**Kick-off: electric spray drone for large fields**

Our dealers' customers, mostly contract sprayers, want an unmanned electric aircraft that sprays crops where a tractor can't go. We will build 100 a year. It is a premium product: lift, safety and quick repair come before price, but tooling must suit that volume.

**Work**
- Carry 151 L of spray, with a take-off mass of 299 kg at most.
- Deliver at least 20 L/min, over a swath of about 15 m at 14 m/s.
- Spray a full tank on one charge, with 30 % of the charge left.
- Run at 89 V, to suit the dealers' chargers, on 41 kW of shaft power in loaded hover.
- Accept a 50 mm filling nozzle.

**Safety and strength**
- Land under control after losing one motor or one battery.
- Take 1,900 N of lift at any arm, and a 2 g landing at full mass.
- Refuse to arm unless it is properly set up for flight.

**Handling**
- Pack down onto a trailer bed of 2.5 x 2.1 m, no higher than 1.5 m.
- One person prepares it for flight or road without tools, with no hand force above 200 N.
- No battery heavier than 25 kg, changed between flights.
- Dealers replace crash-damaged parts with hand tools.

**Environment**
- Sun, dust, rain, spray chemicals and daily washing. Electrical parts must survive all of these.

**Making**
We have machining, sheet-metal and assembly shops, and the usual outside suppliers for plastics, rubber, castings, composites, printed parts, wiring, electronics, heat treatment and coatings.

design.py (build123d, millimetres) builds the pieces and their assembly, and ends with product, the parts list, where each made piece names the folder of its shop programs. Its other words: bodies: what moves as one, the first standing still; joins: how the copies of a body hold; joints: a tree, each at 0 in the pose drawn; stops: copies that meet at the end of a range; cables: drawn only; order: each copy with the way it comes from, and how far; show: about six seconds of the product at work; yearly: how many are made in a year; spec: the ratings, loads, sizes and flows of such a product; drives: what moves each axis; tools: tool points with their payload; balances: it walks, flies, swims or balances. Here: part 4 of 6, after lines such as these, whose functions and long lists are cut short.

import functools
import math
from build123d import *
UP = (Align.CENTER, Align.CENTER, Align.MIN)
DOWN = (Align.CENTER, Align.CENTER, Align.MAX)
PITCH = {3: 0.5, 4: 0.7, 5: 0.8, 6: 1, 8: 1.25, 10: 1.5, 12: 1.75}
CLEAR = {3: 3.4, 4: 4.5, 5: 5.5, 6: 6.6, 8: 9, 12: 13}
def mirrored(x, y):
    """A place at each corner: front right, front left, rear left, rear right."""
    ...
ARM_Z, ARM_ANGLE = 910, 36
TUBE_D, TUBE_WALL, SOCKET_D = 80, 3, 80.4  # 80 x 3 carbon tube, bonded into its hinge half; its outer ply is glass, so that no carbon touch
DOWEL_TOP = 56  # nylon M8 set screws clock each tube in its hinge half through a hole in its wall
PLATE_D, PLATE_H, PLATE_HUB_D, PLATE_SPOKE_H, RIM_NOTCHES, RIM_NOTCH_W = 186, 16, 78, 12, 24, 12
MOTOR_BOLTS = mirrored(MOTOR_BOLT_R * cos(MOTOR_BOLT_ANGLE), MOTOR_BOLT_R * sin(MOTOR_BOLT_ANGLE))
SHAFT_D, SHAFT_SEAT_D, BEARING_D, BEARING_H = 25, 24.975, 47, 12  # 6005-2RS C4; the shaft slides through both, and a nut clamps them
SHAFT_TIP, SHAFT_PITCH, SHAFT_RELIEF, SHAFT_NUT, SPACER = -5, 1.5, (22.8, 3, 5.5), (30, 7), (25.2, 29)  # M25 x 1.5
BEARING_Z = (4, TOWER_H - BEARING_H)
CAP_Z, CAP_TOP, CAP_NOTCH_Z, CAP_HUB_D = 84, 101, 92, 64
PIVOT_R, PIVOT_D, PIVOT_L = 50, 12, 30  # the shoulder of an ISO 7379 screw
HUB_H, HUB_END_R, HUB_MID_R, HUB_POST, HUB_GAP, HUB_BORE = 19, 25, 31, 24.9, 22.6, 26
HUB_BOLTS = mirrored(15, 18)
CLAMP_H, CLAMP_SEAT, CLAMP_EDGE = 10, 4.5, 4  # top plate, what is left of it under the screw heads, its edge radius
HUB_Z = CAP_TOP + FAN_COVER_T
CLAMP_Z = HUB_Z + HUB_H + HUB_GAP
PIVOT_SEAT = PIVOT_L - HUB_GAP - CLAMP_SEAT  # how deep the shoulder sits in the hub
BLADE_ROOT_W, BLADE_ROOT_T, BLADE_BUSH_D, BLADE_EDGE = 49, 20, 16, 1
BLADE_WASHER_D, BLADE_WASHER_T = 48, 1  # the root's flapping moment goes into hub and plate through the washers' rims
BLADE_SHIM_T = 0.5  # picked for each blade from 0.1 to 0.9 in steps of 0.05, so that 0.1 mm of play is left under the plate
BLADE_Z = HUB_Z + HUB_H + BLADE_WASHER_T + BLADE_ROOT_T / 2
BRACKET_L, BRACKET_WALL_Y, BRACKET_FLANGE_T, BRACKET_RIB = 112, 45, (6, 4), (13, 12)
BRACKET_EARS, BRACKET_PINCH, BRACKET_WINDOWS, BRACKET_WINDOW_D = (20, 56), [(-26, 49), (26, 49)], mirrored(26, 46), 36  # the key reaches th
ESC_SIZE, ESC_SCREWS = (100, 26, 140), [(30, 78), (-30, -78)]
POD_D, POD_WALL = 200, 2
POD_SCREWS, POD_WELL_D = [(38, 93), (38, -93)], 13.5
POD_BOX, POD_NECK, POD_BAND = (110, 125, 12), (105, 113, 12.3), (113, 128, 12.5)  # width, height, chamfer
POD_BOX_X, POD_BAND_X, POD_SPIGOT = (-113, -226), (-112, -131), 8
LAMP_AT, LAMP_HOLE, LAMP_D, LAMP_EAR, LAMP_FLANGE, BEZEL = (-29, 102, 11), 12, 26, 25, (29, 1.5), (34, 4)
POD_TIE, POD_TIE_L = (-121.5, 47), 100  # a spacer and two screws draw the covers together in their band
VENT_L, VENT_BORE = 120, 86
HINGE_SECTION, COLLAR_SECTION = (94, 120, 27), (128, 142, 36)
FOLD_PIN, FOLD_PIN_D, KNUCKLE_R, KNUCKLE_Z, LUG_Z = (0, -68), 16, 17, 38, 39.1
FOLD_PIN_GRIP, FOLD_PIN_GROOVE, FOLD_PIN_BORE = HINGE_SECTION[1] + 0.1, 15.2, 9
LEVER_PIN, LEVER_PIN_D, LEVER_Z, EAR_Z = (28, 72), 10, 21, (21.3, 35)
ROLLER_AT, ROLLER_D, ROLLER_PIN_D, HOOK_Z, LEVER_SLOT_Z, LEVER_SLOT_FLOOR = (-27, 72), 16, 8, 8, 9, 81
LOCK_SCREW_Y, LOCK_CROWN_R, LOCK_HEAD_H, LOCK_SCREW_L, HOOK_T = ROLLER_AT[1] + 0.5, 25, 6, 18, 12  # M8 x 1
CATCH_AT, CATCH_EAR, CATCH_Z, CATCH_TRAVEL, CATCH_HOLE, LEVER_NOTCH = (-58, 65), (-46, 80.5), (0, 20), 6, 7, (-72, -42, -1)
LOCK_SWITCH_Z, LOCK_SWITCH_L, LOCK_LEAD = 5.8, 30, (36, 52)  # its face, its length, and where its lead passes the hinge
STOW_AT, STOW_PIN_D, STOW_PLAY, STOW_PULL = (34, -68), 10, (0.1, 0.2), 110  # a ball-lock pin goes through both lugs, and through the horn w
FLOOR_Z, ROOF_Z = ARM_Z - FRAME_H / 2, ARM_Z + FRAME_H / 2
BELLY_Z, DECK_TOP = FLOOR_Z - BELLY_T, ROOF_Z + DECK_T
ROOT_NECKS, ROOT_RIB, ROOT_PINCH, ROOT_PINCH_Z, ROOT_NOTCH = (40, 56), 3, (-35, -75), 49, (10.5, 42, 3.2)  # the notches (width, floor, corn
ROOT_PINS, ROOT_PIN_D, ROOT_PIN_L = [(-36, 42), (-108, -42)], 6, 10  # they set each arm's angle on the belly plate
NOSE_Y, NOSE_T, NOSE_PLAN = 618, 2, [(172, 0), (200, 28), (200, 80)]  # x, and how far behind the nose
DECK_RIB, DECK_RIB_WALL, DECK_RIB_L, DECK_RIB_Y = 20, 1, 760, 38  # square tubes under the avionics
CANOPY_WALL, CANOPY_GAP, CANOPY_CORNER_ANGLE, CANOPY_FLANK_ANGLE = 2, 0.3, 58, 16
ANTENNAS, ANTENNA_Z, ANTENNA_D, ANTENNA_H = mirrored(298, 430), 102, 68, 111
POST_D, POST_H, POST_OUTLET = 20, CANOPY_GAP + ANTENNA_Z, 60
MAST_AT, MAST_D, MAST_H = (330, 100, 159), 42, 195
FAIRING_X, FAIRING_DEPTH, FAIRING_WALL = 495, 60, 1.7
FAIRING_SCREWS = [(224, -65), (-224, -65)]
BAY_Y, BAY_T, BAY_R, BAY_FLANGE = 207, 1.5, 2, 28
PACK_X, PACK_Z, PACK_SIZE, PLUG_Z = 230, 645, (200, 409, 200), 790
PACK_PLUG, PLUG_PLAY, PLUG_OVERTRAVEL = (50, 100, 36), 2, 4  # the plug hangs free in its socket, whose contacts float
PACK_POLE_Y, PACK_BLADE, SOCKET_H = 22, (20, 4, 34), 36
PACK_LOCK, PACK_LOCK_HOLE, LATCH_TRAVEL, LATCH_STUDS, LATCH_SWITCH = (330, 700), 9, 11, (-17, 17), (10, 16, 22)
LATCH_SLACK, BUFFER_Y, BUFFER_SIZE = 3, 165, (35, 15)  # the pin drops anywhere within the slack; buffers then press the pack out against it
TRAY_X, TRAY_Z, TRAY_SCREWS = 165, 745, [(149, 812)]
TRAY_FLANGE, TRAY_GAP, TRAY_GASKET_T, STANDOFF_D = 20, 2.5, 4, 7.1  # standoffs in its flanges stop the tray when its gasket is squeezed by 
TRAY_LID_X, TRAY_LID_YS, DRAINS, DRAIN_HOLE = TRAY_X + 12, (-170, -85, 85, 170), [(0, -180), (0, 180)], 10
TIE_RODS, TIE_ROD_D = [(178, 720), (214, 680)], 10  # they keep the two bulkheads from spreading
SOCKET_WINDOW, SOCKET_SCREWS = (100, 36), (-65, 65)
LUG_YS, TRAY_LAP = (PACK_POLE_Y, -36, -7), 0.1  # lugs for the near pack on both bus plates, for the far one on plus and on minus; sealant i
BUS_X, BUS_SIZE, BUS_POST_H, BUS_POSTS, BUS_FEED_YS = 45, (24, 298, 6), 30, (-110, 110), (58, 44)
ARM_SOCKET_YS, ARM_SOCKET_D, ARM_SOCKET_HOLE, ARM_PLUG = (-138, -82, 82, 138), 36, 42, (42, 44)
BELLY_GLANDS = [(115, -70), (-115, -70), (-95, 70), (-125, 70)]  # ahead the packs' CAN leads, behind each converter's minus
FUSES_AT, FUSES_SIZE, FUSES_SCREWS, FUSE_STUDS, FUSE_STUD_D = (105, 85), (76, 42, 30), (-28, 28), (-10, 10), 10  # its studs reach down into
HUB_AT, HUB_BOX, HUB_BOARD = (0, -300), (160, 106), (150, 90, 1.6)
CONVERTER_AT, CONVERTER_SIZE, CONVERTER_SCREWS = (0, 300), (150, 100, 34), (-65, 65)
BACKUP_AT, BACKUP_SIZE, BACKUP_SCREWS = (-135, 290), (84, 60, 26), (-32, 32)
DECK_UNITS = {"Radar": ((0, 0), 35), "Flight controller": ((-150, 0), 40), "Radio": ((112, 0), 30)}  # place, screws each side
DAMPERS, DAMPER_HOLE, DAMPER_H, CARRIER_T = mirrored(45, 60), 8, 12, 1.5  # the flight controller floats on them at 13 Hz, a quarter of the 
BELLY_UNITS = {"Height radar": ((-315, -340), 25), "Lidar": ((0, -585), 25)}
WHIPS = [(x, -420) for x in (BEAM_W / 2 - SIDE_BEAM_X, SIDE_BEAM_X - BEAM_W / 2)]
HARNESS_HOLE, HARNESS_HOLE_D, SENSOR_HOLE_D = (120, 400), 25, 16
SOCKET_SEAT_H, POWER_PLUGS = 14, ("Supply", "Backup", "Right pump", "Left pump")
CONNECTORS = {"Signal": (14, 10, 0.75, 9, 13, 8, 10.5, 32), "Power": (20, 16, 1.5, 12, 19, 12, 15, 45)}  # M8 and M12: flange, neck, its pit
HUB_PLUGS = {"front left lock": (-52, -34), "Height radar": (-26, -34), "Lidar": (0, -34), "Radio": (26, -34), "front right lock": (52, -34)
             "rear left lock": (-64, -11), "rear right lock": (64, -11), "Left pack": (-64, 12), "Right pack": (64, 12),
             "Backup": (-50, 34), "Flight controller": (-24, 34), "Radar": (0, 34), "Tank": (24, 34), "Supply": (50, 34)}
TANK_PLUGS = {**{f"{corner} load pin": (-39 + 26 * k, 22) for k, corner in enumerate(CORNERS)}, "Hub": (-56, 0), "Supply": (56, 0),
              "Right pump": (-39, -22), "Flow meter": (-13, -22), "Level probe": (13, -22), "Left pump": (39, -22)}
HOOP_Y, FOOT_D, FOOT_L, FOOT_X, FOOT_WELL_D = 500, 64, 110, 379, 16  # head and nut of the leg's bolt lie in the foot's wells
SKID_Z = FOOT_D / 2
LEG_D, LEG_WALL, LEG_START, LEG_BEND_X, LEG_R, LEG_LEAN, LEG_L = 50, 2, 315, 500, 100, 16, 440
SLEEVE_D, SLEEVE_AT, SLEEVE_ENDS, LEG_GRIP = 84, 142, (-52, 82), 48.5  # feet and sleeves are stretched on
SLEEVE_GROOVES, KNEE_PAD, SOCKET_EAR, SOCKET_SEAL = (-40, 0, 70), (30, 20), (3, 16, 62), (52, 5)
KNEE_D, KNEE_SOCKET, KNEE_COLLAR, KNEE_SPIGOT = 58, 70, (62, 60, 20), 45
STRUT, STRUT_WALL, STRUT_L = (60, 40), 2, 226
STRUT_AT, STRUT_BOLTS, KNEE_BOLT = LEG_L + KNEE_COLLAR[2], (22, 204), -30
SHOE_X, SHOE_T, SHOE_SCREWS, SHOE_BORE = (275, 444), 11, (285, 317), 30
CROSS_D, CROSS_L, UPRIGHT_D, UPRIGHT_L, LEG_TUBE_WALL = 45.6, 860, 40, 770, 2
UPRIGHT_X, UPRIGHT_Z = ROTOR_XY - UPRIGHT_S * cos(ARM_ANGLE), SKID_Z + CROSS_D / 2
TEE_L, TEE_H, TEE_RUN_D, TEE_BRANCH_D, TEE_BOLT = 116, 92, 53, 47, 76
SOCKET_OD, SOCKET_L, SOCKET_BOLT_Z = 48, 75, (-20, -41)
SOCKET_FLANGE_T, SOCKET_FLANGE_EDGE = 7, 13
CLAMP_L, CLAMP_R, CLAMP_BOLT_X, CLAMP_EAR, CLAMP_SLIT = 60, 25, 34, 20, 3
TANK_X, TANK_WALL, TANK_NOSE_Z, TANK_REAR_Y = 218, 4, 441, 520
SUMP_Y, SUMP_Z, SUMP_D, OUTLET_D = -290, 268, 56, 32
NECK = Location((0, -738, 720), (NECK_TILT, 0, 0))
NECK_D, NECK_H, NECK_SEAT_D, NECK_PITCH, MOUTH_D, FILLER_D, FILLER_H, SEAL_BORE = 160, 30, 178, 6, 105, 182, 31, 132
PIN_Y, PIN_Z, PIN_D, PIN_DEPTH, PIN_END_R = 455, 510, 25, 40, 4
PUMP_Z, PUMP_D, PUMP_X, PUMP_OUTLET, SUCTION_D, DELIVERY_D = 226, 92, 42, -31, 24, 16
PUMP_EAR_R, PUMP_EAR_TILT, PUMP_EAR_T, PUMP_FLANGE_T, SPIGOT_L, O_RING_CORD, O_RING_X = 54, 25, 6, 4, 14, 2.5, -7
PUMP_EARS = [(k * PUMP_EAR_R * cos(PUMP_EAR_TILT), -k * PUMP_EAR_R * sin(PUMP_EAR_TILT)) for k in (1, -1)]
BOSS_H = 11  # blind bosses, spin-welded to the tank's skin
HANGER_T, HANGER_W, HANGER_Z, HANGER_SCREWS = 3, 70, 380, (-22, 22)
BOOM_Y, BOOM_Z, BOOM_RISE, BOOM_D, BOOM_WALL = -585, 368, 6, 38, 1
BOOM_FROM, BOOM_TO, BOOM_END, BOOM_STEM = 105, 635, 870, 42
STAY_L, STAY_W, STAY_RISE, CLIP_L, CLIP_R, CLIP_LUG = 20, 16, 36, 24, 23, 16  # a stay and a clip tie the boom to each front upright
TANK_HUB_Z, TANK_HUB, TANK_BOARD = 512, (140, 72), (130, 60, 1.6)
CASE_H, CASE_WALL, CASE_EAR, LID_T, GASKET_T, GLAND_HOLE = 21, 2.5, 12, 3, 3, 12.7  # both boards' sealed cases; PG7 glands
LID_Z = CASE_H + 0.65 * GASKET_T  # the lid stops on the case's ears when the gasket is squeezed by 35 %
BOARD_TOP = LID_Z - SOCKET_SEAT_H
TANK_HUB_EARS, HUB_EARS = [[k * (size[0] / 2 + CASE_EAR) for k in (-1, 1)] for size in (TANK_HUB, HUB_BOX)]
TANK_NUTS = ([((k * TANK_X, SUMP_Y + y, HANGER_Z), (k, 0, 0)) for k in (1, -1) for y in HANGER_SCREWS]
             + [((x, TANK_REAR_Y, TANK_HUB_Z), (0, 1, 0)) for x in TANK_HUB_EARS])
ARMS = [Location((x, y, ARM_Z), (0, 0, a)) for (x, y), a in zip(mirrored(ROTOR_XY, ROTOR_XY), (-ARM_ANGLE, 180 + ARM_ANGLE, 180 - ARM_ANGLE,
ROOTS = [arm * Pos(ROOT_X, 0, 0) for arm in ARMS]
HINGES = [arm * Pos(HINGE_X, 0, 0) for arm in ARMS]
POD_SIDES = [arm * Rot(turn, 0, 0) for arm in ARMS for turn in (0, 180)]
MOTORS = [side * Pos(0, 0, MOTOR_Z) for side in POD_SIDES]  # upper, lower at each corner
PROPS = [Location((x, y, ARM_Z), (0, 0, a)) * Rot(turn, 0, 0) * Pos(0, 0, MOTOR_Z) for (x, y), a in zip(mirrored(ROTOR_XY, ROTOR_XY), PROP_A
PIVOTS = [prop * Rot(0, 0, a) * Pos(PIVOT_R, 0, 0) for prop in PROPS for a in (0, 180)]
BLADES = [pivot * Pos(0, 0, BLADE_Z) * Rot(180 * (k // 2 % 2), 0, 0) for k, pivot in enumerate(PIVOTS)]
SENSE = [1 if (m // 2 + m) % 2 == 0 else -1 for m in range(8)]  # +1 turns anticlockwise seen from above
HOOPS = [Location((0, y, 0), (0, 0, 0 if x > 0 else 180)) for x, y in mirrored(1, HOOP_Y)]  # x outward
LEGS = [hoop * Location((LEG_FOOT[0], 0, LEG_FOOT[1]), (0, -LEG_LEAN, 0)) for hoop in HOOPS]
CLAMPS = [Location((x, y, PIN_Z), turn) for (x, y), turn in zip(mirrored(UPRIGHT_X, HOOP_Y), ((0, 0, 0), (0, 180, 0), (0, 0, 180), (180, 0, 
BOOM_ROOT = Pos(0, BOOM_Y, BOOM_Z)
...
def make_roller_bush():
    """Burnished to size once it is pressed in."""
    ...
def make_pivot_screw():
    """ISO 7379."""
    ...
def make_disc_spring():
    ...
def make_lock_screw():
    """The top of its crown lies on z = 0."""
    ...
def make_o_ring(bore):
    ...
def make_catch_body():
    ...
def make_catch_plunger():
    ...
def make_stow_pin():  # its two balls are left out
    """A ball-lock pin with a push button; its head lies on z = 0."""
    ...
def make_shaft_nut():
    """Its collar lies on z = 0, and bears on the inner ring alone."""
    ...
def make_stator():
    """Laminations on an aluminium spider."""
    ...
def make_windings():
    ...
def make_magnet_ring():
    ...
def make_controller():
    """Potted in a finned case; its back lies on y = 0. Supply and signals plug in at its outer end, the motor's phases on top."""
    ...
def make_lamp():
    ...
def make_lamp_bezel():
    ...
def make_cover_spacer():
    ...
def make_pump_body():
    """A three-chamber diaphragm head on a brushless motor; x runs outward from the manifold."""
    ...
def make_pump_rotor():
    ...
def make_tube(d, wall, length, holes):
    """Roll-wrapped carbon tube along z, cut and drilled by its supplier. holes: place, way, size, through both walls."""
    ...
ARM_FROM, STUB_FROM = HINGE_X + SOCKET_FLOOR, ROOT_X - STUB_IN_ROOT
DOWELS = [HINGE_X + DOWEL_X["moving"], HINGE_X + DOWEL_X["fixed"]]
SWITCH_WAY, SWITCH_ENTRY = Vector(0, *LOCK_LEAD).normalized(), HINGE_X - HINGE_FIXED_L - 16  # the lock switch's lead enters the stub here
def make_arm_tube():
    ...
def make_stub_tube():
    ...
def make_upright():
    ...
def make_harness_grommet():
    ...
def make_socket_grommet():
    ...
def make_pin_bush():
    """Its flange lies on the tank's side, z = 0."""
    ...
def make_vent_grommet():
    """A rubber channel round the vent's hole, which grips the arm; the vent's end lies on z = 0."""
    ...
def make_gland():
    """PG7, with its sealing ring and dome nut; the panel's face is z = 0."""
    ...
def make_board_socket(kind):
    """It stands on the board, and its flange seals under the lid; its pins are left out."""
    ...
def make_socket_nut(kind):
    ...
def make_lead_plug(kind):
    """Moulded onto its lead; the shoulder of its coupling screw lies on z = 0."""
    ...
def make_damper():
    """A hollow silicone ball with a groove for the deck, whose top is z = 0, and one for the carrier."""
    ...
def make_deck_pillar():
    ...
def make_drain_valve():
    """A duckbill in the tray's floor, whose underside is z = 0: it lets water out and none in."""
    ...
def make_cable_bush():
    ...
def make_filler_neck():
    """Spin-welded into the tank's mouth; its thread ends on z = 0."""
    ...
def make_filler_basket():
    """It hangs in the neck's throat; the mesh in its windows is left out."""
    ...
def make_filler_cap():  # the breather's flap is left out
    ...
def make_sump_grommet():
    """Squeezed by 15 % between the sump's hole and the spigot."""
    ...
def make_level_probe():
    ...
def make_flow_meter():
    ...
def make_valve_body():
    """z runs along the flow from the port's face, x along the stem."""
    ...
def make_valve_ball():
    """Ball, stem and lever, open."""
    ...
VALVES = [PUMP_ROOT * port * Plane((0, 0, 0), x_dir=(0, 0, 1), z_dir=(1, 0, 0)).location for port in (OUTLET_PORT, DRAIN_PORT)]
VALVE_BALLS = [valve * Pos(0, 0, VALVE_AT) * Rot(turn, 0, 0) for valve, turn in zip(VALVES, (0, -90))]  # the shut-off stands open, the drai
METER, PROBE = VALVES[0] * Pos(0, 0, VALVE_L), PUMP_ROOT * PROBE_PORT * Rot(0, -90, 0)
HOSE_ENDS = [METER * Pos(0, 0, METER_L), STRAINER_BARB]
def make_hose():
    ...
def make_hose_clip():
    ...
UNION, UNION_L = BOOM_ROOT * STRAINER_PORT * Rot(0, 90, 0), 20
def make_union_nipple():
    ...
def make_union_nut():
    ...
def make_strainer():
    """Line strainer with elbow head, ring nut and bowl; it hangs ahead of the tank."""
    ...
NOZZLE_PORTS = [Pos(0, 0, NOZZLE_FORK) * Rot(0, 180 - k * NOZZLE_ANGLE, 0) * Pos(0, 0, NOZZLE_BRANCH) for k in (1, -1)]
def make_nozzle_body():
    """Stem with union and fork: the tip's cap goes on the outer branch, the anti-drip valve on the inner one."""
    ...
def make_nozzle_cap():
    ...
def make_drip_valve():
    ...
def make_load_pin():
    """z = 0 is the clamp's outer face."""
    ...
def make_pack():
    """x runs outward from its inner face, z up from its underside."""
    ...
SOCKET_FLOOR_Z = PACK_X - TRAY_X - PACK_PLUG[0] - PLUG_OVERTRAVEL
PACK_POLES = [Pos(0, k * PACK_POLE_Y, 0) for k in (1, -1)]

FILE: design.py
def make_pack_socket():
    """z runs outward from the tray's wall."""
    with BuildPart() as socket:
        Box(52, 150, SOCKET_H, align=UP)
        with Locations((0, 0, SOCKET_FLOOR_Z)):
            Box(PACK_PLUG[2] + 2 * PLUG_PLAY, PACK_PLUG[1] + 2 * PLUG_PLAY, SOCKET_H, align=UP, mode=Mode.SUBTRACT)
        Box(SOCKET_WINDOW[1] - 4, SOCKET_WINDOW[0] - 4, 6, align=DOWN)
        with Locations(*PACK_POLES):
            Hole(10 / 2 + PLUG_PLAY)
        with Locations(*[(0, y, 0) for y in SOCKET_SCREWS]):
            Cylinder(5 / 2, 12, align=UP, mode=Mode.SUBTRACT)
    return socket.part


def make_pack_contact():
    """Crimp barrel, shank and blade; it floats between its two collars, on a membrane that seals the socket."""
    (w, t, tip), floor = PACK_BLADE, SOCKET_FLOOR_Z
    with BuildPart() as contact:
        add(turned([(0, -16), (16, -16), (16, -7.5), (20, -7.5), (20, -6), (10, -6), (10, floor), (20, floor), (20, floor + 0.8), (0, floor + 0.8)]))
        with Locations((0, 0, floor + 0.8)):
            Box(w, t, tip - floor - 0.8, align=UP)
        chamfer(contact.edges().group_by(Axis.Z)[-1], 1.5)
    return contact.part


def make_latch_body():
    with BuildPart() as body:
        with BuildSketch():
            SlotCenterToCenter(LATCH_STUDS[1] - LATCH_STUDS[0], 16)
            with Locations(*[(x, 0) for x in LATCH_STUDS]):
                Circle(CLEAR[4] / 2, mode=Mode.SUBTRACT)
        extrude(amount=3)
        Cylinder(7.5, 28, align=UP)
        with Locations((0, 0, 3)):  # the switch that sees whether the pin is home
            Box(*LATCH_SWITCH, align=(Align.CENTER, Align.MIN, Align.MIN))
        Hole(8.06 / 2)
    return body.part


def make_latch_pin():
    tip = -LATCH_TRAVEL
    return turned([(0, tip), (5, tip), (7.97, tip + 1.5), (7.97, 28.3), (17, 28.3), (18, 35), (25, 43), (23, 48), (0, 51)])


def make_insulator():
    return turned([(6, 0), (28, 0), (28, 6), (22, 10), (22, BUS_POST_H - 10), (28, BUS_POST_H - 6), (28, BUS_POST_H), (6, BUS_POST_H), (6, BUS_POST_H - 12), (0, BUS_POST_H - 12), (0, 12), (6, 12)])


LUG, RING_TERMINAL = (22, 4, 16.5, 46, 8), (9, 1, 5.5, 24, 4)  # palm's width and thickness, barrel, reach, screw


def make_lug(w, t, barrel, reach, screw):
    with BuildPart() as lug:
        with BuildSketch():
            with Locations((reach / 4 - w / 4, 0)):
                RectangleRounded(reach / 2 + w / 2, w, w / 4)
            Circle(CLEAR[screw] / 2, mode=Mode.SUBTRACT)
        extrude(amount=t)
        rod(Pos(0, 0, barrel / 2 + 0.1), barrel, reach / 3, reach)
    return lug.part


def make_arm_socket():
    """It stands on both bus plates and reaches through the belly plate; a groove keys the plug."""
    top = FLOOR_Z + 22 - BUS_TOP
    with BuildPart() as socket:
        Box(2 * BUS_X + BUS_SIZE[0], 26, 16, align=UP)
        add(turned([(0, 0), (ARM_SOCKET_D - 12, 0), (ARM_SOCKET_D - 12, 16), (ARM_SOCKET_D, 28), (ARM_SOCKET_D, top - 2), (ARM_SOCKET_D - 3, top), (0, top)]))
        with Locations((ARM_SOCKET_D / 2, 0, top)):
            Box(5, 4, 14, align=DOWN, mode=Mode.SUBTRACT)
        with Locations(*beside((0, 0), BUS_X)):
            Cylinder(6 / 2, 12, align=UP, mode=Mode.SUBTRACT)
    return socket.part


def make_arm_plug():
    d, high = ARM_PLUG
    return turned([(ARM_SOCKET_D, 0), (d, 0), (d, 20), (d - 6, 24), (26, high), (0, high), (0, 14), (ARM_SOCKET_D, 14)])


def unit(size, screws, d, round_=False):
    """A sealed housing that stands on z = 0, with tapped holes underneath."""
    with BuildPart() as housing:
        with BuildSketch():
            Circle(size[0] / 2) if round_ else RectangleRounded(*size[:2], 6)
        extrude(amount=size[2])
        fillet(housing.edges().group_by(Axis.Z)[-1], size[0] / 5 if round_ else 2.5)
        with Locations(*[(x, 0) for x in screws]):
            Cylinder(d / 2, 10, align=UP, mode=Mode.SUBTRACT)
    return housing.part


def finned(size, screws, count):
    with BuildPart() as housing:
        add(unit(size, screws, 4))
        with Locations((0, 0, size[2])):
            with GridLocations(0, (size[1] - 16) / count, 1, count):
                Box(size[0], 5, 12, mode=Mode.SUBTRACT)
    return housing.part


def make_fuse_block():
    with BuildPart() as block:
        add(unit(FUSES_SIZE, FUSES_SCREWS, 4))
        with Locations(*[(0, y, FUSES_SIZE[2]) for y in (10, -10)]):  # the fuses' carriers
            Box(44, 16, 5, align=UP)
        with Locations(*[(x, 0) for x in FUSE_STUDS]):
            Cylinder(FUSE_STUD_D / 2, 12, align=DOWN)
    return block.part


UNIT_SIZES = {"Radar": (110, 110, 96), "Flight controller": (110, 70, 30), "Radio": (84, 60, 26), "Lidar": (72, 60, 24), "Height radar": (72, 72, 22)}


def make_unit(name):
    reach = {**DECK_UNITS, **BELLY_UNITS}[name][1]
    if name in ("Flight controller", "Radio"):
        return finned(UNIT_SIZES[name], (-reach, reach), 5)
    with BuildPart() as housing:
        add(unit(UNIT_SIZES[name], (-reach, reach), 4, name == "Radar"))
        if name == "Lidar":  # it hangs under the nose, where its two lenses see the horizon however the aircraft leans
            with Locations(*[facing((x, 30, 11), (0, 1, 0)) for x in (-17, 17)]):
                Cone(9, 8, 5, align=UP)
    return housing.part


def make_antenna(d, high, edge, stud=12):
    with BuildPart() as antenna:
        Cylinder(d / 2, high, align=UP)
        fillet(antenna.edges().sort_by(Axis.Z)[-1], edge)
        Cylinder(stud / 2, 16, align=DOWN)
    return antenna.part


def make_whip():
    return turned([(0, -12), (8, -12), (8, 0), (25, 0), (25, 195), (15, 203), (15, 280), (11, 283), (0, 283)])


# ---------------------------------------------------------------- where the copies stand
ALONG_X, FLIP = Rot(0, 90, 0), Rot(180, 0, 0)


def on(frames, *places):
    """Each of the places in each of the frames."""
    return [frame * place for frame in frames for place in places]


def above(points, z):
    return [Pos(x, y, z) for x, y in points]


def below(points, z):
    return [Pos(x, y, z) * FLIP for x, y in points]


def across(frames, at, way, half):
    """Bolt heads and nuts on the two sides of a piece."""
    return [on(frames, facing(Vector(at) + k * half * Vector(way), k * Vector(way))) for k in (-1, 1)]


CCW_BLADES, CW_BLADES = [[k for k in range(16) if SENSE[k // 2] == sense] for sense in (1, -1)]
BEARING_SEATS = [Pos(0, 0, z) for z in BEARING_Z]
LAMPS, POD_TIES = on(ARMS, *LAMP_SEATS), on(ARMS, facing((POD_TIE[0], 0, POD_TIE[1]), (0, 1, 0)))
LOCK_SCREWS = on(HINGES, facing((ROLLER_AT[0] + ROLLER_D / 2, LOCK_SCREW_Y, 0), (-1, 0, 0)))
LOCK_NUTS = on(HINGES, facing((0, LOCK_SCREW_Y, 0), (1, 0, 0)), Pos(*CATCH_AT, CATCH_Z[1]))  # on the lock's screw and on its switch
VENTS = on(ARMS, Pos(POD_BOX_X[1] - 0.2, 0, 0))
FAIRINGS = on(ENDS, Plane((FAIRING_X, 0, ROOF_Z), x_dir=(0, 1, 0), z_dir=(1, 0, 0)).location)
POSTS = [Location((x, y, DECK_TOP), (0, 0, math.degrees(math.atan2(-y, -x)))) for x, y in ANTENNAS]
CANOPY_Z = DECK_TOP + CANOPY_GAP
MAST = Pos(MAST_AT) * Pos(0, 0, CANOPY_Z)
CABLE_BUSHES = on(POSTS, Pos(POST_D / 2, 0, POST_OUTLET) * ALONG_X) + on(ARMS, facing(SWITCH_WAY * TUBE_D / 2 + (SWITCH_ENTRY, 0, 0), SWITCH_WAY))
PACKS = on(ENDS, Pos(PACK_X, 0, PACK_Z))
PACK_LOCKS = [Plane((k * PACK_LOCK[0], BAY_Y + BAY_T, PACK_LOCK[1]), x_dir=(1, 0, 0), z_dir=(0, 1, 0)).location for k in (1, -1)]
TIES = [facing((k * x, 0, z), (0, 1, 0)) for x, z in TIE_RODS for k in (1, -1)]
TIE_SCREWS = on(TIES, Pos(0, 0, BAY_Y + BAY_T), FLIP * Pos(0, 0, BAY_Y + BAY_T))
PACK_SOCKETS = on(ENDS, Pos(TRAY_X, 0, PLUG_Z) * ALONG_X)
TRAY_FLOOR = TRAY_Z + BAY_T
BUS_Z = TRAY_FLOOR + BUS_POST_H
BUS_TOP = BUS_Z + BUS_SIZE[2]
LUGS = [Location((x, y, BUS_TOP), (0, 0, heading)) for x, y, heading in BUS_LUGS]
FEEDS = [Location((k * BUS_X, y, BUS_TOP), (0, 0, 90 - 90 * k)) for k in (1, -1) for y in BUS_FEED_YS]  # plus, then minus, each for converter and backup converter
BUFFERS = on(TIES[2:], *[Pos(0, 0, k * BUFFER_Y - BUFFER_SIZE[1] / 2) for k in (1, -1)])
CARRIER = Pos(*CARRIER_AT, DECK_TOP + DAMPER_H)
ARM_PLUGS = above(ARM_SOCKETS, FLOOR_Z + 8)
CONVERTER, BACKUP, FUSES, HUB_CASE = above((CONVERTER_AT, BACKUP_AT, FUSES_AT, HUB_AT), FLOOR_Z)
HUB_LID = HUB_CASE * Pos(0, 0, LID_Z)
CATCHES, STOW_PINS = on(HINGES, Pos(*CATCH_AT, -LEVER_Z) * FLIP), on(HINGES, Pos(*STOW_AT, HINGE_SECTION[1] / 2))
NOSE_SIDES = (-1, 1, -1, 1)  # the side of each root that is open toward nose or tail, where the key reaches its pinch bolts
ROOT_PINCHES = [[root * Plane((x, k * side * ROOT_NECKS[0] / 2, ROOT_PINCH_Z), x_dir=(0, 0, 1), z_dir=(0, k * side, 0)).location for root, side in zip(ROOTS, NOSE_SIDES) for x in ROOT_PINCH] for k in (1, -1)]
POD_PINCHES = on(ARMS, *[facing((x, BRACKET_EARS[0] / 2, z), (0, 1, 0)) for x, z in BRACKET_PINCH])
UPPER_WASHER = BLADE_Z + BLADE_ROOT_T / 2
GUIDES = on(HINGES, ALONG_X, Rot(0, -90, 0))  # in the moving and in the fixed half
PIN_BUSHES = [facing((x, y, PIN_Z), (x, 0, 0)) for x, y in mirrored(TANK_X, PIN_Y)]
UNITS = {**{name: Pos(*at, DECK_TOP) for name, (at, reach) in DECK_UNITS.items()}, **{name: Pos(*at, BELLY_Z) * FLIP for name, (at, reach) in BELLY_UNITS.items()}}
UNITS["Flight controller"] = CARRIER * Pos(0, 0, CARRIER_T)
UPRIGHTS = on(HOOPS, Pos(UPRIGHT_X, 0, 0))
LOAD_PINS = on(CLAMPS, Pos(CLAMP_LUG[1] / 2, CLAMP_LUG[0], 0) * ALONG_X)
HANGERS = [Plane((k * (TANK_X + BOSS_H), SUMP_Y, PUMP_Z), x_dir=(0, k, 0), z_dir=(k, 0, 0)).location for k in (1, -1)]
TANK_CASE = Plane((0, TANK_REAR_Y + BOSS_H, TANK_HUB_Z), x_dir=(-1, 0, 0), z_dir=(0, 1, 0)).location
TANK_LID = TANK_CASE * Pos(0, 0, LID_Z)
CASES = [(TANK_CASE, TANK_PLUGS), (HUB_CASE, HUB_PLUGS)]
BOARD_SOCKETS = {kind: [[case * Pos(*at, BOARD_TOP) for name, at in plugs.items() if connector(name) == kind] for case, plugs in CASES] for kind in CONNECTORS}


def at_sockets(kind, z=0):
    return on(sum(BOARD_SOCKETS[kind], []), Pos(0, 0, z))


CLIP_SCREWS = [facing((k * UPRIGHT_X, BOOM_Y - CLIP_LUG / 2, STAY_Z), (0, -1, 0)) for k in (1, -1)]
PUMP_BOLTS = [on(PUMPS, *[facing((x, y, z), (x, 0, 0)) for y, z in PUMP_EARS]) for x in (PUMP_EAR_T, -PUMP_FLANGE_T)]
KNEE_BOLTS = across(LEGS, (0, 0, LEG_L + KNEE_BOLT), (0, -1, 0), KNEE_D / 2)
LEG_BOLTS = across(HOOPS, (FOOT_X, 0, SKID_Z), (0, -1, 0), LEG_D / 2)
STRUT_JOINTS = across(on(LEGS, *[Pos(0, 0, STRUT_AT + z) for z in STRUT_BOLTS]), (0, 0, 0), (0, -1, 0), STRUT[1] / 2)
TEE_BOLTS = across(UPRIGHTS, (0, 0, SKID_Z + TEE_BOLT), (0, -1, 0), TEE_BRANCH_D / 2)
SOCKET_BOLTS = across(on(UPRIGHTS, *[Pos(0, 0, z) for z in SOCKET_BOLT_Z]), (SOCKET_EAR[0] / 2, 0, SOCKET_Z), (-1, 0, 0), (SOCKET_OD + SOCKET_EAR[0]) / 2)
CLAMP_BOLTS = across(CLAMPS + STAYS, (CLAMP_BOLT_X, 0, 0), (0, 1, 0), CLAMP_EAR / 2)
TRAY_GRIP = 3 * BAY_T + TRAY_LAP  # bulkhead, tab and end wall
TRAY_JOINTS = across(on(ENDS, *[Pos(k * x, TRAY_GRIP / 2 - BAY_Y - BAY_T, z) for x, z in TRAY_SCREWS for k in (1, -1)]), (0, 0, 0), (0, 1, 0), TRAY_GRIP / 2)


def copies(piece, places):
    return [place * piece for place in places]


if __name__ == "__main__":
    assembly = Compound(children=[
        # frame
        Pos(0, 0, BELLY_Z) * make_belly_plate(),  # Belly plate-1
        Pos(0, 0, ROOF_Z) * make_deck(),  # Deck-1
        *copies(make_deck_rib(), on(ENDS, Pos(0, DECK_RIB_Y, ROOF_Z - DECK_RIB / 2) * ALONG_X)),  # Deck rib
        *copies(make_arm_root(), ROOTS),  # Arm root
        *copies(make_cross_beam(), CROSS_BEAMS),  # Cross beam
        *copies(make_side_beam(), SIDE_BEAMS),  # Side beam
        *copies(make_nose_panel(), on(ENDS, Pos(0, -NOSE_Y, ARM_Z))),  # End panel
        *copies(make_screw("button", 8, 12), above(ROOT_SCREWS, DECK_TOP) + below(OUTER_ROOT_SCREWS, BELLY_Z)),  # Root screw
        *copies(make_dowel(ROOT_PIN_D, ROOT_PIN_L, 0.6), above(ROOT_DOWELS, BELLY_Z)),  # Root pin
        *copies(make_screw("cap", 6, 50), ROOT_PINCHES[0]),  # Root pinch bolt
        *copies(make_nut(6, 10, 5.2, 1.8), ROOT_PINCHES[1]),  # Root pinch nut
        *copies(make_screw("button", 8, 20), below(ROOT_LOCKS, BELLY_Z)),  # Stub lock screw
        *copies(make_screw("button", 5, 10), above(DECK_SCREWS, DECK_TOP) + below(BEAM_SCREWS, BELLY_Z) + below(BAY_BEAM_SCREWS, BELLY_Z - BAY_T)),  # Beam screw
        Pos(*HARNESS_HOLE, BELLY_Z) * make_harness_grommet(),  # Harness grommet-1
        # canopy, fairings, antennas
        Pos(0, 0, CANOPY_Z) * make_canopy(),  # Canopy-1
        *copies(make_canopy_lug(), [Pos(0, 0, CANOPY_Z) * side * CANOPY_LUG_FOOT for side in CANOPY_SIDES]),  # Canopy lug
        *copies(make_screw("button", 5, 10), on([Pos(0, 0, CANOPY_Z)], *CANOPY_SCREWS)),  # Canopy screw
        *copies(make_fairing(), FAIRINGS),  # Side fairing
        *copies(make_screw("button", 5, 6), on(FAIRINGS, *above(FAIRING_SCREWS, FAIRING_DEPTH))),  # Fairing screw
        *copies(make_clinch_nut(), on(FAIRINGS, *below(FAIRING_SCREWS, FAIRING_DEPTH - FAIRING_WALL - BAY_T))),  # Fairing nut

        *copies(make_antenna_post(), POSTS),  # Antenna post
        *copies(make_screw("button", 8, 12), below(ANTENNAS, ROOF_Z)),  # Post screw
        *copies(make_cable_bush(), CABLE_BUSHES),  # Cable bush
        *copies(make_antenna(ANTENNA_D, ANTENNA_H, 12), above(ANTENNAS, CANOPY_Z + ANTENNA_Z)),  # Short antenna
        MAST * make_antenna(MAST_D, MAST_H, 7),  # Tall antenna-1
        MAST * Pos(0, 0, -CANOPY_WALL) * FLIP * make_ring(13, 37, 3),  # Antenna washer-1
        MAST * Pos(0, 0, -CANOPY_WALL - 3) * FLIP * make_nut(12, 18, 6),  # Antenna nut-1
        *copies(make_whip(), below(WHIPS, BELLY_Z)),  # Whip antenna
        # arms
        *copies(make_stub_tube(), on(ARMS, Pos(STUB_FROM, 0, 0) * ALONG_X)),  # Stub tube
        *copies(make_root_collar(), on(ROOTS, Pos(0.5, 0, 0) * ALONG_X)),  # Root boot
        *copies(make_hinge_fixed(), HINGES[::2]),  # Fixed hinge half
        *copies(make_hinge_fixed_side(), HINGES[1::2]),  # Fixed side hinge half
        *copies(make_hinge_moving(), HINGES),  # Moving hinge half
        *copies(make_hinge_bush(), on(HINGES, *above([FOLD_PIN], KNUCKLE_Z), *below([FOLD_PIN], -KNUCKLE_Z))),  # Hinge bush
        *copies(make_fold_pin(), on(HINGES, Pos(*FOLD_PIN, HINGE_SECTION[1] / 2))),  # Fold pin
        *copies(make_circlip(FOLD_PIN_GROOVE, 1, 2.2, 3.7, 3.3), on(HINGES, Pos(*FOLD_PIN, -HINGE_SECTION[1] / 2 - 1.2))),  # Fold pin circlip
        *copies(make_lock_lever(), HINGES),  # Lock lever
        *copies(make_dowel(LEVER_PIN_D, 2 * EAR_Z[1]), on(HINGES, Pos(*LEVER_PIN, -EAR_Z[1]))),  # Lever pin
        *copies(make_lock_roller(), on(HINGES, Pos(*ROLLER_AT, 0))),  # Lock roller
        *copies(make_roller_bush(), on(HINGES, Pos(*ROLLER_AT, 0))),  # Roller bush
        *copies(make_dowel(ROLLER_PIN_D, 40), on(HINGES, Pos(*ROLLER_AT, LEVER_Z - 40))),  # Roller pin
        *copies(make_lock_screw(), LOCK_SCREWS),  # Lock screw
        *copies(make_nut(8, 13, 4), LOCK_NUTS),  # Jam nut
        *copies(make_catch_body(), CATCHES),  # Catch body
        *copies(make_catch_plunger(), CATCHES),  # Catch plunger
        *copies(make_stow_pin(), STOW_PINS),  # Stow pin
        *copies(make_cable_guide(), GUIDES),  # Cable guide
        *copies(make_dowel(8, LOCK_SWITCH_L), on(HINGES, Pos(*CATCH_AT, LOCK_SWITCH_Z))),  # Lock switch
        *copies(make_arm_tube(), on(ARMS, Pos(ARM_FROM, 0, 0) * ALONG_X)),  # Arm tube
        *copies(make_set_screw(8, 20), on(ARMS, *[Pos(x, 0, DOWEL_TOP) for x in DOWELS])),  # Tube set screw
        # pods
        *copies(make_pod_bracket(), ARMS),  # Pod bracket
        *copies(make_screw("cap", 6, 20), POD_PINCHES),  # Pod pinch screw
        *copies(make_set_screw(6, 8), on(ARMS, facing((0, BRACKET_WALL_Y, 0), (0, 1, 0)))),  # Pod set screw
        *copies(make_controller(), on(POD_SIDES, Pos(0, BRACKET_WALL_Y, 0))),  # Motor controller
        *copies(make_screw("cap", 4, 10), on(POD_SIDES, *[facing((x, BRACKET_WALL_Y + 4, z), (0, 1, 0)) for x, z in ESC_SCREWS])),  # Controller screw
        *copies(make_pod_cover_left(), ARMS),  # Left pod cover
        *copies(make_pod_cover_right(), ARMS),  # Right pod cover
        *copies(make_screw("cap", 4, 10), on(POD_SIDES, *[facing((x, BRACKET_WALL_Y + 3, z), (0, 1, 0)) for x, z in POD_SCREWS])),  # Cover screw
        *copies(make_cover_spacer(), POD_TIES),  # Cover spacer
        *copies(make_screw("button", 4, 16), on(POD_TIES, Pos(0, 0, POD_BAND[0] / 2), FLIP * Pos(0, 0, POD_BAND[0] / 2))),  # Band screw
        *copies(make_lamp(), LAMPS),  # Lamp
        *copies(make_lamp_bezel(), LAMPS),  # Lamp bezel
        *copies(make_screw("button", 4, 16), on(LAMPS, Pos(LAMP_EAR, 0, BEZEL[1]))),  # Lamp screw
        *copies(make_nut(4, 7, 3.2, 1.8), on(LAMPS, Pos(LAMP_EAR, 0, -POD_WALL) * FLIP)),  # Lamp nut
        *copies(make_pod_vent(), VENTS),  # Pod vent
        *copies(make_vent_grommet(), on(VENTS, Pos(-VENT_L, 0, 0) * ALONG_X)),  # Vent grommet
        # motors
        *copies(make_motor_plate(), MOTORS),  # Motor plate
        *copies(make_screw("cap", 6, 25), on(MOTORS, *above(MOTOR_BOLTS, PLATE_SPOKE_H))),  # Motor screw
        *copies(make_bearing_tower(), MOTORS),  # Bearing tower
        *copies(make_stator(), MOTORS),  # Stator
        *copies(make_windings(), MOTORS),  # Stator windings
        *copies(make_ring(32.6, BEARING_D, BEARING_H, 0.4), on(MOTORS, *BEARING_SEATS)),  # Bearing outer ring
        *copies(make_ring(SHAFT_D, 32, BEARING_H, 0.4), on(PROPS, *BEARING_SEATS)),  # Bearing inner ring
        *copies(make_rotor_shaft(), PROPS),  # Rotor shaft
        *copies(make_bearing_spacer(), PROPS),  # Bearing spacer
        *copies(make_shaft_nut(), on(PROPS, Pos(0, 0, BEARING_Z[0]) * FLIP)),  # Shaft nut
        *copies(make_rotor_cap(), PROPS),  # Rotor cap
        *copies(make_rotor_can(), PROPS),  # Rotor can
        *copies(make_magnet_ring(), PROPS),  # Magnet ring
        # propellers
        *copies(make_fan_cover(), on(PROPS, Pos(0, 0, CAP_TOP))),  # Fan cover
        *copies(make_propeller_hub(), on(PROPS, Pos(0, 0, HUB_Z))),  # Propeller hub
        *copies(make_clamp_plate(), on(PROPS, Pos(0, 0, CLAMP_Z))),  # Clamp plate
        *copies(make_screw("cap", 6, 60), on(PROPS, *above(HUB_BOLTS, CLAMP_Z + CLAMP_SEAT))),  # Hub screw
        *copies(make_pivot_screw(), on(PIVOTS, Pos(0, 0, HUB_Z + HUB_H - PIVOT_SEAT))),  # Blade pivot
        *copies(make_ring(PIVOT_D + 0.2, BLADE_WASHER_D, BLADE_WASHER_T), on(PIVOTS, Pos(0, 0, HUB_Z + HUB_H), Pos(0, 0, UPPER_WASHER))),  # Blade washer
        *copies(make_ring(PIVOT_D + 0.2, BLADE_WASHER_D, BLADE_SHIM_T), on(PIVOTS, Pos(0, 0, UPPER_WASHER + BLADE_WASHER_T))),  # Blade shim
        *copies(make_disc_spring(), on(PIVOTS, Pos(0, 0, UPPER_WASHER + BLADE_WASHER_T + BLADE_SHIM_T - 0.3))),  # Blade spring
        *copies(make_blade_bush(), BLADES),  # Blade bush
        *copies(make_blade_ccw(), [BLADES[k] for k in CCW_BLADES]),  # Anticlockwise blade
        *copies(make_blade_cw(), [BLADES[k] for k in CW_BLADES]),  # Clockwise blade
        # battery bays and supply
        *copies(make_bulkhead(), on(ENDS, Pos(0, -BAY_Y, 0))),  # Bulkhead
        *copies(make_screw("button", 5, 12), below(BAY_BOLTS, BELLY_Z - BAY_T)),  # Bulkhead screw
        *copies(make_nut(5, 8, 4.7, 1.5), above(BAY_BOLTS, FLOOR_Z)),  # Bulkhead nut
        Pos() * make_power_tray(),  # Power tray-1
        *copies(make_screw("button", 5, 8), TRAY_JOINTS[0]),  # Tray screw
        Pos(0, 0, BELLY_Z - TRAY_GASKET_T) * make_tray_gasket(),  # Tray gasket-1
        *copies(make_clinch_nut(), TRAY_JOINTS[1]),  # Tray nut
        *copies(make_ring(4, STANDOFF_D, BAY_T + TRAY_GAP), above(TRAY_LID_SCREWS + DECK_PROPS, TRAY_TOP - BAY_T)),  # Tray standoff
        *copies(make_screw("button", 4, 6), above(TRAY_LID_SCREWS, FLOOR_Z)),  # Tray lid screw
        *copies(make_drain_valve(), above(DRAINS, TRAY_Z)),  # Tray drain
        *copies(make_tie_rod(), TIES),  # Tie rod
        *copies(make_screw("button", 5, 10), TIE_SCREWS),  # Tie screw
        *copies(make_ring(TIE_ROD_D - 0.5, *BUFFER_SIZE, 1), BUFFERS),  # Pack buffer
        *copies(make_pack(), PACKS),  # Battery pack
        *copies(make_latch_body(), PACK_LOCKS),  # Pack latch body
        *copies(make_latch_pin(), PACK_LOCKS),  # Pack latch pin
        *copies(make_stud(), on(PACK_LOCKS, *[Pos(x, 0, -BAY_T) for x in LATCH_STUDS])),  # Latch stud
        *copies(make_nut(4, 7, 3.2, 1.8), on(PACK_LOCKS, *[Pos(x, 0, 3) for x in LATCH_STUDS])),  # Latch nut
        *copies(make_pack_socket(), PACK_SOCKETS),  # Pack socket
        *copies(make_pack_contact(), on(PACK_SOCKETS, *PACK_POLES)),  # Pack contact
        *copies(make_screw("button", 5, 10), on(PACK_SOCKETS, *below([(0, y) for y in SOCKET_SCREWS], -BAY_T))),  # Supply screw
        FUSES * make_fuse_block(),  # Fuse block-1
        *copies(make_insulator(), above(BUS_FEET, TRAY_FLOOR)),  # Bus insulator
        *copies(make_screw("button", 6, 12), below(BUS_FEET, TRAY_Z)),  # Insulator screw
        *copies(make_bus_plate(), above(beside((0, 0), -BUS_X), BUS_Z)),  # Bus plate
        *copies(make_screw("cap", 6, 16), above(BUS_FEET, BUS_TOP)),  # Bus screw
        *copies(make_lug(*LUG), LUGS),  # Cable lug
        *copies(make_screw("cap", 8, 20), on(LUGS, Pos(0, 0, LUG[1]))),  # Lug screw
        *copies(make_nut(8, 13, 6.8, 2.4), on(LUGS, Pos(0, 0, -BUS_SIZE[2]) * FLIP)),  # Lug nut
        *copies(make_lug(*RING_TERMINAL), FEEDS),  # Ring terminal
        *copies(make_screw("button", 4, 6), on(FEEDS, Pos(0, 0, RING_TERMINAL[1]))),  # Terminal screw
        *copies(make_arm_socket(), above(ARM_SOCKETS, BUS_TOP)),  # Arm socket
        *copies(make_screw("cap", 6, 16), below([p for at in ARM_SOCKETS for p in beside(at, BUS_X)], BUS_Z)),  # Arm socket screw
        *copies(make_socket_grommet(), above(ARM_SOCKETS, BELLY_Z)),  # Socket grommet
        *copies(make_arm_plug(), ARM_PLUGS),  # Arm plug
        CONVERTER * finned(CONVERTER_SIZE, CONVERTER_SCREWS, 9),  # Converter-1
        BACKUP * finned(BACKUP_SIZE, BACKUP_SCREWS, 4),  # Backup converter-1
        # avionics
        HUB_CASE * make_hub_case(),  # Hub case-1
        HUB_LID * make_hub_lid(),  # Hub lid-1
        HUB_LID * Pos(0, 0, -GASKET_T) * make_hub_gasket(),  # Hub gasket-1
        HUB_CASE * Pos(0, 0, BOARD_TOP - HUB_BOARD[2]) * make_hub_board(),  # Hub board-1
        UNITS["Radar"] * make_unit("Radar"),  # Radar-1
        UNITS["Flight controller"] * make_unit("Flight controller"),  # Flight controller-1
        CARRIER * make_carrier(),  # Controller carrier-1
        *copies(make_screw("button", 4, 10), on([CARRIER], *below(beside((0, 0), CARRIER_REACH), 0))),  # Carrier screw
        *copies(make_damper(), above(DAMPER_HOLES, DECK_TOP)),  # Damper
        *copies(make_deck_pillar(), above(DECK_PROPS, FLOOR_Z)),  # Deck pillar
        *copies(make_screw("button", 4, 10), above(DECK_PROPS, DECK_TOP)),  # Pillar screw
        UNITS["Radio"] * make_unit("Radio"),  # Radio-1
        UNITS["Lidar"] * make_unit("Lidar"),  # Lidar-1
        UNITS["Height radar"] * make_unit("Height radar"),  # Height radar-1
        *copies(make_screw("button", 4, 10), below(DECK_UNIT_SCREWS, ROOF_Z) + above(BELLY_UNIT_SCREWS, FLOOR_Z) + below(SUPPLY_FEET, BELLY_Z)),  # Unit screw
        # undercarriage
        *copies(make_tube(CROSS_D, LEG_TUBE_WALL, CROSS_L, [(CROSS_L / 2 + k * FOOT_X, (0, 1, 0), CLEAR[6], True) for k in (1, -1)]), on(ENDS, Pos(-CROSS_L / 2, -HOOP_Y, SKID_Z) * ALONG_X)),  # Cross tube
        *copies(make_tee(), on(UPRIGHTS, Pos(0, 0, SKID_Z))),  # Tee
        *copies(make_leg(), HOOPS),  # Leg
        *copies(make_foot(), on(HOOPS, Pos(FOOT_X, 0, SKID_Z) * ALONG_X)),  # Foot
        *copies(make_leg_sleeve(), on(LEGS, Pos(0, 0, SLEEVE_AT))),  # Leg sleeve
        *copies(make_knee(), on(LEGS, Pos(0, 0, LEG_L))),  # Knee
        *copies(make_strut(), on(LEGS, Pos(0, 0, STRUT_AT))),  # Strut
        *copies(make_leg_shoe(), HOOPS),  # Leg shoe
        *copies(make_upright(), on(UPRIGHTS, Pos(0, 0, UPRIGHT_Z))),  # Upright
        *copies(make_upright_socket(), on(UPRIGHTS, Pos(0, 0, SOCKET_Z))),  # Upright socket
        *copies(make_ring(UPRIGHT_D - 1.5, *SOCKET_SEAL, 1), on(UPRIGHTS, Pos(0, 0, SOCKET_Z - SOCKET_L - SOCKET_SEAL[1]))),  # Socket seal
        *copies(make_screw("cap", 8, 25), on(UPRIGHTS, Pos(0, 0, BELLY_Z - SOCKET_SEAT) * FLIP)),  # Socket screw
        *copies(make_screw("button", 8, 20), below(INNER_ROOT_SCREWS, BELLY_Z - SOCKET_FLANGE_T)),  # Flange screw
        *copies(make_screw("cap", 8, 25), below(SHOE_BOLTS, BELLY_Z - SHOE_T)),  # Shoe screw
        *copies(make_screw("cap", 6, 70), KNEE_BOLTS[0]),  # Knee bolt
        *copies(make_screw("cap", 6, 50), STRUT_JOINTS[0]),  # Strut bolt
        *copies(make_screw("cap", 6, 60), TEE_BOLTS[0] + SOCKET_BOLTS[0]),  # Upright bolt
        *copies(make_screw("cap", 6, 60), LEG_BOLTS[0]),  # Leg bolt
        *copies(make_screw("cap", 8, 30), CLAMP_BOLTS[0]),  # Clamp bolt
        *copies(make_nut(8, 13, 6.8, 2.4), CLAMP_BOLTS[1]),  # Clamp nut
        *copies(make_nut(6, 10, 5.2, 1.8), KNEE_BOLTS[1] + STRUT_JOINTS[1] + TEE_BOLTS[1] + SOCKET_BOLTS[1] + below(HUB_FEET, BELLY_Z) + LEG_BOLTS[1]),  # Lock nut
        *copies(make_tank_clamp(), CLAMPS),  # Tank clamp
        *copies(make_load_pin(), LOAD_PINS),  # Load pin
        *copies(make_pin_bush(), PIN_BUSHES),  # Pin bush
        *copies(make_set_screw(6, 8), on(CLAMPS, facing((0, CLAMP_LUG[0] + PIN_D / 2 + 8, 0), (0, 1, 0)))),  # Load pin screw
        # tank and spray kit
        Pos() * make_tank(),  # Tank-1
        *copies(make_tank_nut(), [facing(*nut) for nut in TANK_NUTS]),  # Tank nut
        NECK * make_filler_neck(),  # Filler neck-1
        NECK * make_filler_basket(),  # Filler basket-1
        NECK * make_filler_cap(),  # Filler cap-1
        NECK * Pos(0, 0, -0.4) * make_ring(SEAL_BORE, NECK_D - 2, 2.4),  # Cap seal-1
        Pos(0, SUMP_Y, SUMP_Z) * make_sump_grommet(),  # Sump grommet-1
        PUMP_ROOT * make_pump_manifold(),  # Pump manifold-1
        *copies(make_pump_body(), PUMPS),  # Pump
        *copies(make_pump_rotor(), PUMPS),  # Pump rotor
        *copies(make_o_ring(20), on(PUMPS, Pos(O_RING_X, 0, 0) * ALONG_X)),  # Suction O-ring
        *copies(make_o_ring(12), on(PUMPS, Pos(O_RING_X, PUMP_OUTLET, 0) * ALONG_X)),  # Delivery O-ring
        *copies(make_screw("cap", 5, 20), PUMP_BOLTS[0]),  # Pump bolt
        *copies(make_nut(5, 8, 4.7, 1.5), PUMP_BOLTS[1]),  # Pump nut
        *copies(make_pump_hanger(), HANGERS),  # Pump hanger
        *copies(make_screw("button", 6, 12), on(HANGERS, *[Pos(x, y, HANGER_T) for y in (0, HANGER_Z - PUMP_Z) for x in HANGER_SCREWS])),  # Hanger screw
        PROBE * make_level_probe(),  # Level probe-1
        *copies(make_valve_body(), VALVES),  # Valve body
        *copies(make_valve_ball(), VALVE_BALLS),  # Valve ball
        METER * make_flow_meter(),  # Flow meter-1
        Pos() * make_hose(),  # Hose-1
        *copies(make_hose_clip(), on(HOSE_ENDS, Pos(0, 0, 8))),  # Hose clip
        STRAINER * make_strainer(),  # Strainer-1
        UNION * make_union_nipple(),  # Union nipple-1
        UNION * make_union_nut(),  # Union nut-1
        BOOM_ROOT * make_boom_manifold(),  # Boom manifold-1
        *copies(make_boom_pipe(), on(BOOMS, Pos(BOOM_FROM, 0, 0) * ALONG_X)),  # Boom pipe
        *copies(make_boom_end(), on(BOOMS, Pos(BOOM_END, 0, 0))),  # Boom end
        *copies(make_boom_stay(), STAYS),  # Boom stay
        *copies(make_boom_clip(), on(CLIPS, Rot(0, -90, 0))),  # Boom clip

        *copies(make_screw("cap", 6, 25), CLIP_SCREWS),  # Clip screw
        *copies(make_nozzle_body(), NOZZLES),  # Nozzle body
        *copies(make_nozzle_cap(), on(NOZZLES, NOZZLE_PORTS[0])),  # Nozzle cap
        *copies(make_drip_valve(), on(NOZZLES, NOZZLE_PORTS[1])),  # Anti-drip valve
        TANK_CASE * make_tank_hub_case(),  # Tank hub case-1
        TANK_LID * make_tank_hub_lid(),  # Tank hub lid-1
        TANK_LID * Pos(0, 0, -GASKET_T) * make_tank_hub_gasket(),  # Tank hub gasket-1
        *copies(make_gland(), above(BELLY_GLANDS, FLOOR_Z)),  # Cable gland
        *copies(make_nut(12.5, 18, 5), below(BELLY_GLANDS, BELLY_Z)),  # Gland nut
        *copies(make_screw("button", 6, 35), [lid * Pos(x, 0, LID_T) for lid, ears in ((TANK_LID, TANK_HUB_EARS), (HUB_LID, HUB_EARS)) for x in ears]),  # Case screw
        TANK_CASE * Pos(0, 0, BOARD_TOP - TANK_BOARD[2]) * make_tank_board(),  # Tank board-1
        *copies(make_board_socket("Signal"), at_sockets("Signal")),  # Signal socket
        *copies(make_board_socket("Power"), at_sockets("Power")),  # Power socket
        *copies(make_socket_nut("Signal"), at_sockets("Signal", SOCKET_SEAT_H + LID_T)),  # Signal socket nut
        *copies(make_socket_nut("Power"), at_sockets("Power", SOCKET_SEAT_H + LID_T)),  # Power socket nut
        *copies(make_lead_plug("Signal"), at_sockets("Signal", SOCKET_SEAT_H + CONNECTORS["Signal"][3])),  # Signal plug
        *copies(make_lead_plug("Power"), at_sockets("Power", SOCKET_SEAT_H + CONNECTORS["Power"][3])),  # Power plug
    ])


# ---------------------------------------------------------------- the product
def xyz(place, *at):
    """A point of a place, in the aircraft's coordinates."""
    return [round(v, 3) for v in (place * Pos(*at)).position]


def way(place, *along):
    return [round(v, 5) for v in (place * Pos(*along)).position - place.position]


def one(name, k=0):
    return f"{name}-{k + 1}"


def some(name, count, first=0):
    return [one(name, first + k) for k in range(count)]


def each(k, *names):
    """The k-th share of these pieces; (name, n) where each share has n copies."""
    return [copy for name in names for copy in (some(name[0], name[1], k * name[1]) if isinstance(name, tuple) else [one(name, k)])]


def blade(k):
    return one("Anticlockwise blade", CCW_BLADES.index(k)) if k in CCW_BLADES else one("Clockwise blade", CW_BLADES.index(k))


def on_board(n, word):
    """The sockets, nuts or plugs of the tank's board (0) or the hub's (1)."""
    return [copy for kind, places in BOARD_SOCKETS.items() for copy in some(f"{kind} {word}", len(places[n]), n * len(places[0]))]


def fixed_hinge(k):
    return one(("Fixed hinge half", "Fixed side hinge half")[k % 2], k // 2)


def made(folder, material, finish, **more):
    return {"folder": folder, "material": material, "finish": finish, **more}


def bought(name, material, finish, grams, *threads, **more):
    return {"bought": name, "material": material, "finish": finish, "grams": grams, **({"threads": list(threads)} if threads else {}), **more}


def thread(male, d, start, end, pitch=None):
    return {"male": male, "d": d, "pitch": pitch or PITCH[d], "from": list(start), "to": list(end)}


def pipe_thread(size, start, end):  # sealed with PTFE tape
    return thread(True, size[0], start, end, size[1])


def tapped_under(xs, d=4):
    return [thread(False, d, (x, 0, 0), (x, 0, 10)) for x in xs]


def connector_pieces(kind, grams):
    flange_d, neck, pitch, high, nut, coupling, plug_d, length = CONNECTORS[kind]
    name, top = SOCKET_NAMES[kind], SOCKET_SEAT_H + high
    threads = thread(True, neck, (0, 0, SOCKET_SEAT_H), (0, 0, top), pitch), thread(False, coupling, (0, 0, top), (0, 0, top - 8), 1)
    return {f"{kind} socket": bought(f"{name}, board socket, rear mount, with its O-ring", "brass, nickel plated", "nickel", grams[0], *threads),
            f"{kind} socket nut": bought(f"hex lock nut M{neck}x{pitch}", "brass, nickel plated", "nickel", grams[1], thread(False, neck, (0, 0, 0), (0, 0, 2.8), pitch)),
            f"{kind} plug": bought(f"{name}, moulded plug", "brass and TPU", PLASTIC, grams[2], thread(True, coupling, (0, 0, 0), (0, 0, -6), 1))}


def avionics(name, title, grams):
    reach = {**DECK_UNITS, **BELLY_UNITS}[name][1]
    return bought(title, "sealed aluminium and plastic housing", "dark grey plastic", grams, *tapped_under((-reach, reach)))


AL, AL7, AL5, AL63 = "aluminium 6061-T6", "aluminium 7075-T6", "aluminium 5052-H32", "aluminium 6063-T6"
BLACK, POWDER, PLASTIC, CARBON, BLUE = "#1c1c1e anodised", "#1c1c1e paint", "#171718 plastic", "#26272a plastic", "#1f4fdc plastic"
MOTOR_KIT = "frameless outrunner motor 187 x 30, 36 slots, 42 poles, 89 V, 35 N m, 2100 rpm"
CATCH = "index plunger M12x1.5, pin 6, travel 6, no rest position"
PUMP = "three-chamber diaphragm pump, 4.8 cm3 a turn, 13 L/min at 4 bar, 5 bar relief valve, on a brushless motor 48 V 200 W with its driver"
LATCH = "sprung index plunger with flange, pin 8, travel 11, no rest position, with a sealed switch that closes in the pin's last 2 mm"
ARM_CONNECTOR = "two-pole power connector 150 V 250 A, 400 A for 30 s, keyed, with locking ring, IP67"
PACK_CONNECTOR = "two-pole battery socket 130 V 800 A, keyed, with blades that float 2 mm, CAN contacts and a sealed flange"
SOCKET_NAMES = {"Signal": "circular connector M8 A, 4 pins, 30 V 3 A, IP67", "Power": "circular connector M12 T, 4 pins, 63 V 12 A, IP67"}
VALVE = "ball valve G1/2 male and female, bore 12, PTFE seats, 10 bar"
LINE_STRAINER = "line strainer 80 mesh with elbow head and G3/4 union with its seal, 10 bar"
TANK_CAP = "vented tank cap 160 x 6 with its flat FKM seal and a one-way breather, 30 L/min at 5 mbar"
NOZZLE = "nozzle body G3/4 with union, 0.5 bar anti-drip valve and screw cap with flat-fan tip, 12 L/min at 3 bar"
CAP_THREAD = thread(False, 30, (0, 0, 0), (0, 0, 16), 2)
GLAND = "cable gland PG7 with long thread and locknut, cable 3 to 6.5 mm, nylon, IP68"
STUD = thread(True, 12, (0, 0, 0), (0, 0, -16))  # the coaxial lead leaves through the stud, which is drawn solid

PIECES = {
    "Belly plate": made("belly_plate", AL7, BLACK), "Deck": made("deck", AL7, BLACK), "Deck rib": made("deck_rib", AL63, BLACK), "Arm root": made("arm_root", AL, BLACK),
    "Cross beam": made("cross_beam", AL63, BLACK), "Side beam": made("side_beam", AL63, BLACK), "End panel": made("nose_panel", "ASA", CARBON),
    "Canopy": made("canopy", "ASA", BLUE), "Side fairing": made("fairing", "ASA", BLUE), "Antenna post": made("antenna_post", AL, "aluminium"), "Canopy lug": made("canopy_lug", AL, BLACK),
    "Root boot": made("root_collar", "rubber EPDM", "black rubber"), "Fixed hinge half": made("hinge_fixed", AL7, BLACK), "Moving hinge half": made("hinge_moving", AL7, BLACK),
    "Fixed side hinge half": made("hinge_fixed_side", AL7, BLACK), "Bearing spacer": made("bearing_spacer", AL7, "aluminium"),
    "Fold pin": made("fold_pin", "stainless steel 420", "steel"), "Lock lever": made("lock_lever", AL7, BLACK), "Lock roller": made("lock_roller", "stainless steel 420", "steel"),
    "Pod bracket": made("pod_bracket", AL, BLACK), "Left pod cover": made("pod_cover_left", "PC-ABS", PLASTIC), "Right pod cover": made("pod_cover_right", "PC-ABS", PLASTIC),
    "Pod vent": made("pod_vent", "ASA", "#b9bab8 plastic"), "Motor plate": made("motor_plate", AL, BLACK), "Bearing tower": made("bearing_tower", AL7, "aluminium"),
    "Rotor shaft": made("rotor_shaft", "alloy steel 42CrMo4", "steel", threads=[thread(True, SHAFT_D, (0, 0, SHAFT_TIP), (0, 0, SHAFT_RELIEF[1]), SHAFT_PITCH)]),
    "Rotor cap": made("rotor_cap", AL7, BLACK), "Rotor can": made("rotor_can", AL, "aluminium"),
    "Propeller hub": made("propeller_hub", AL7, BLACK), "Clamp plate": made("clamp_plate", AL7, BLACK), "Blade bush": made("blade_bush", "phosphor bronze", "bronze"),
    "Fan cover": made("fan_cover", AL5, BLACK), "Controller carrier": made("carrier", AL5, BLACK), "Cable guide": made("cable_guide", "ASA", PLASTIC),
    "Bulkhead": made("bulkhead", AL5, POWDER), "Tie rod": made("tie_rod", AL, BLACK), "Power tray": made("power_tray", AL5, POWDER), "Bus plate": made("bus_plate", "copper", "tin"),
    "Hub board": made("hub_board", "FR4", "green"), "Tank board": made("tank_board", "FR4", "green"), "Tray gasket": made("tray_gasket", "foam", "black rubber"),
    "Hub case": made("hub_case", "PA12", PLASTIC), "Hub lid": made("hub_lid", AL5, BLACK), "Hub gasket": made("hub_gasket", "foam", "black rubber"),
    "Tee": made("tee", "PA6-GF30", PLASTIC), "Leg": made("leg", AL, POWDER), "Foot": made("foot", "rubber EPDM", "black rubber"), "Leg sleeve": made("leg_sleeve", "foam", "black rubber"),
    "Knee": made("knee", AL, BLACK), "Leg shoe": made("leg_shoe", AL, BLACK), "Upright socket": made("upright_socket", AL, BLACK),
    "Tank clamp": made("tank_clamp", AL, BLACK), "Tank": made("tank", "HDPE", "#c9cbce plastic"),
    "Pump manifold": made("pump_manifold", "PA12", PLASTIC), "Pump hanger": made("pump_hanger", AL5, BLACK), "Boom manifold": made("boom_manifold", "PA12", PLASTIC),
    "Boom pipe": made("boom_pipe", AL63, BLACK), "Boom end": made("boom_end", "PA12", PLASTIC), "Boom stay": made("boom_stay", AL, BLACK), "Boom clip": made("boom_clip", AL, BLACK),
    "Tank hub case": made("tank_hub_case", "PA12", PLASTIC), "Tank hub lid": made("tank_hub_lid", AL5, BLACK), "Tank hub gasket": made("tank_hub_gasket", "foam", "black rubber"),
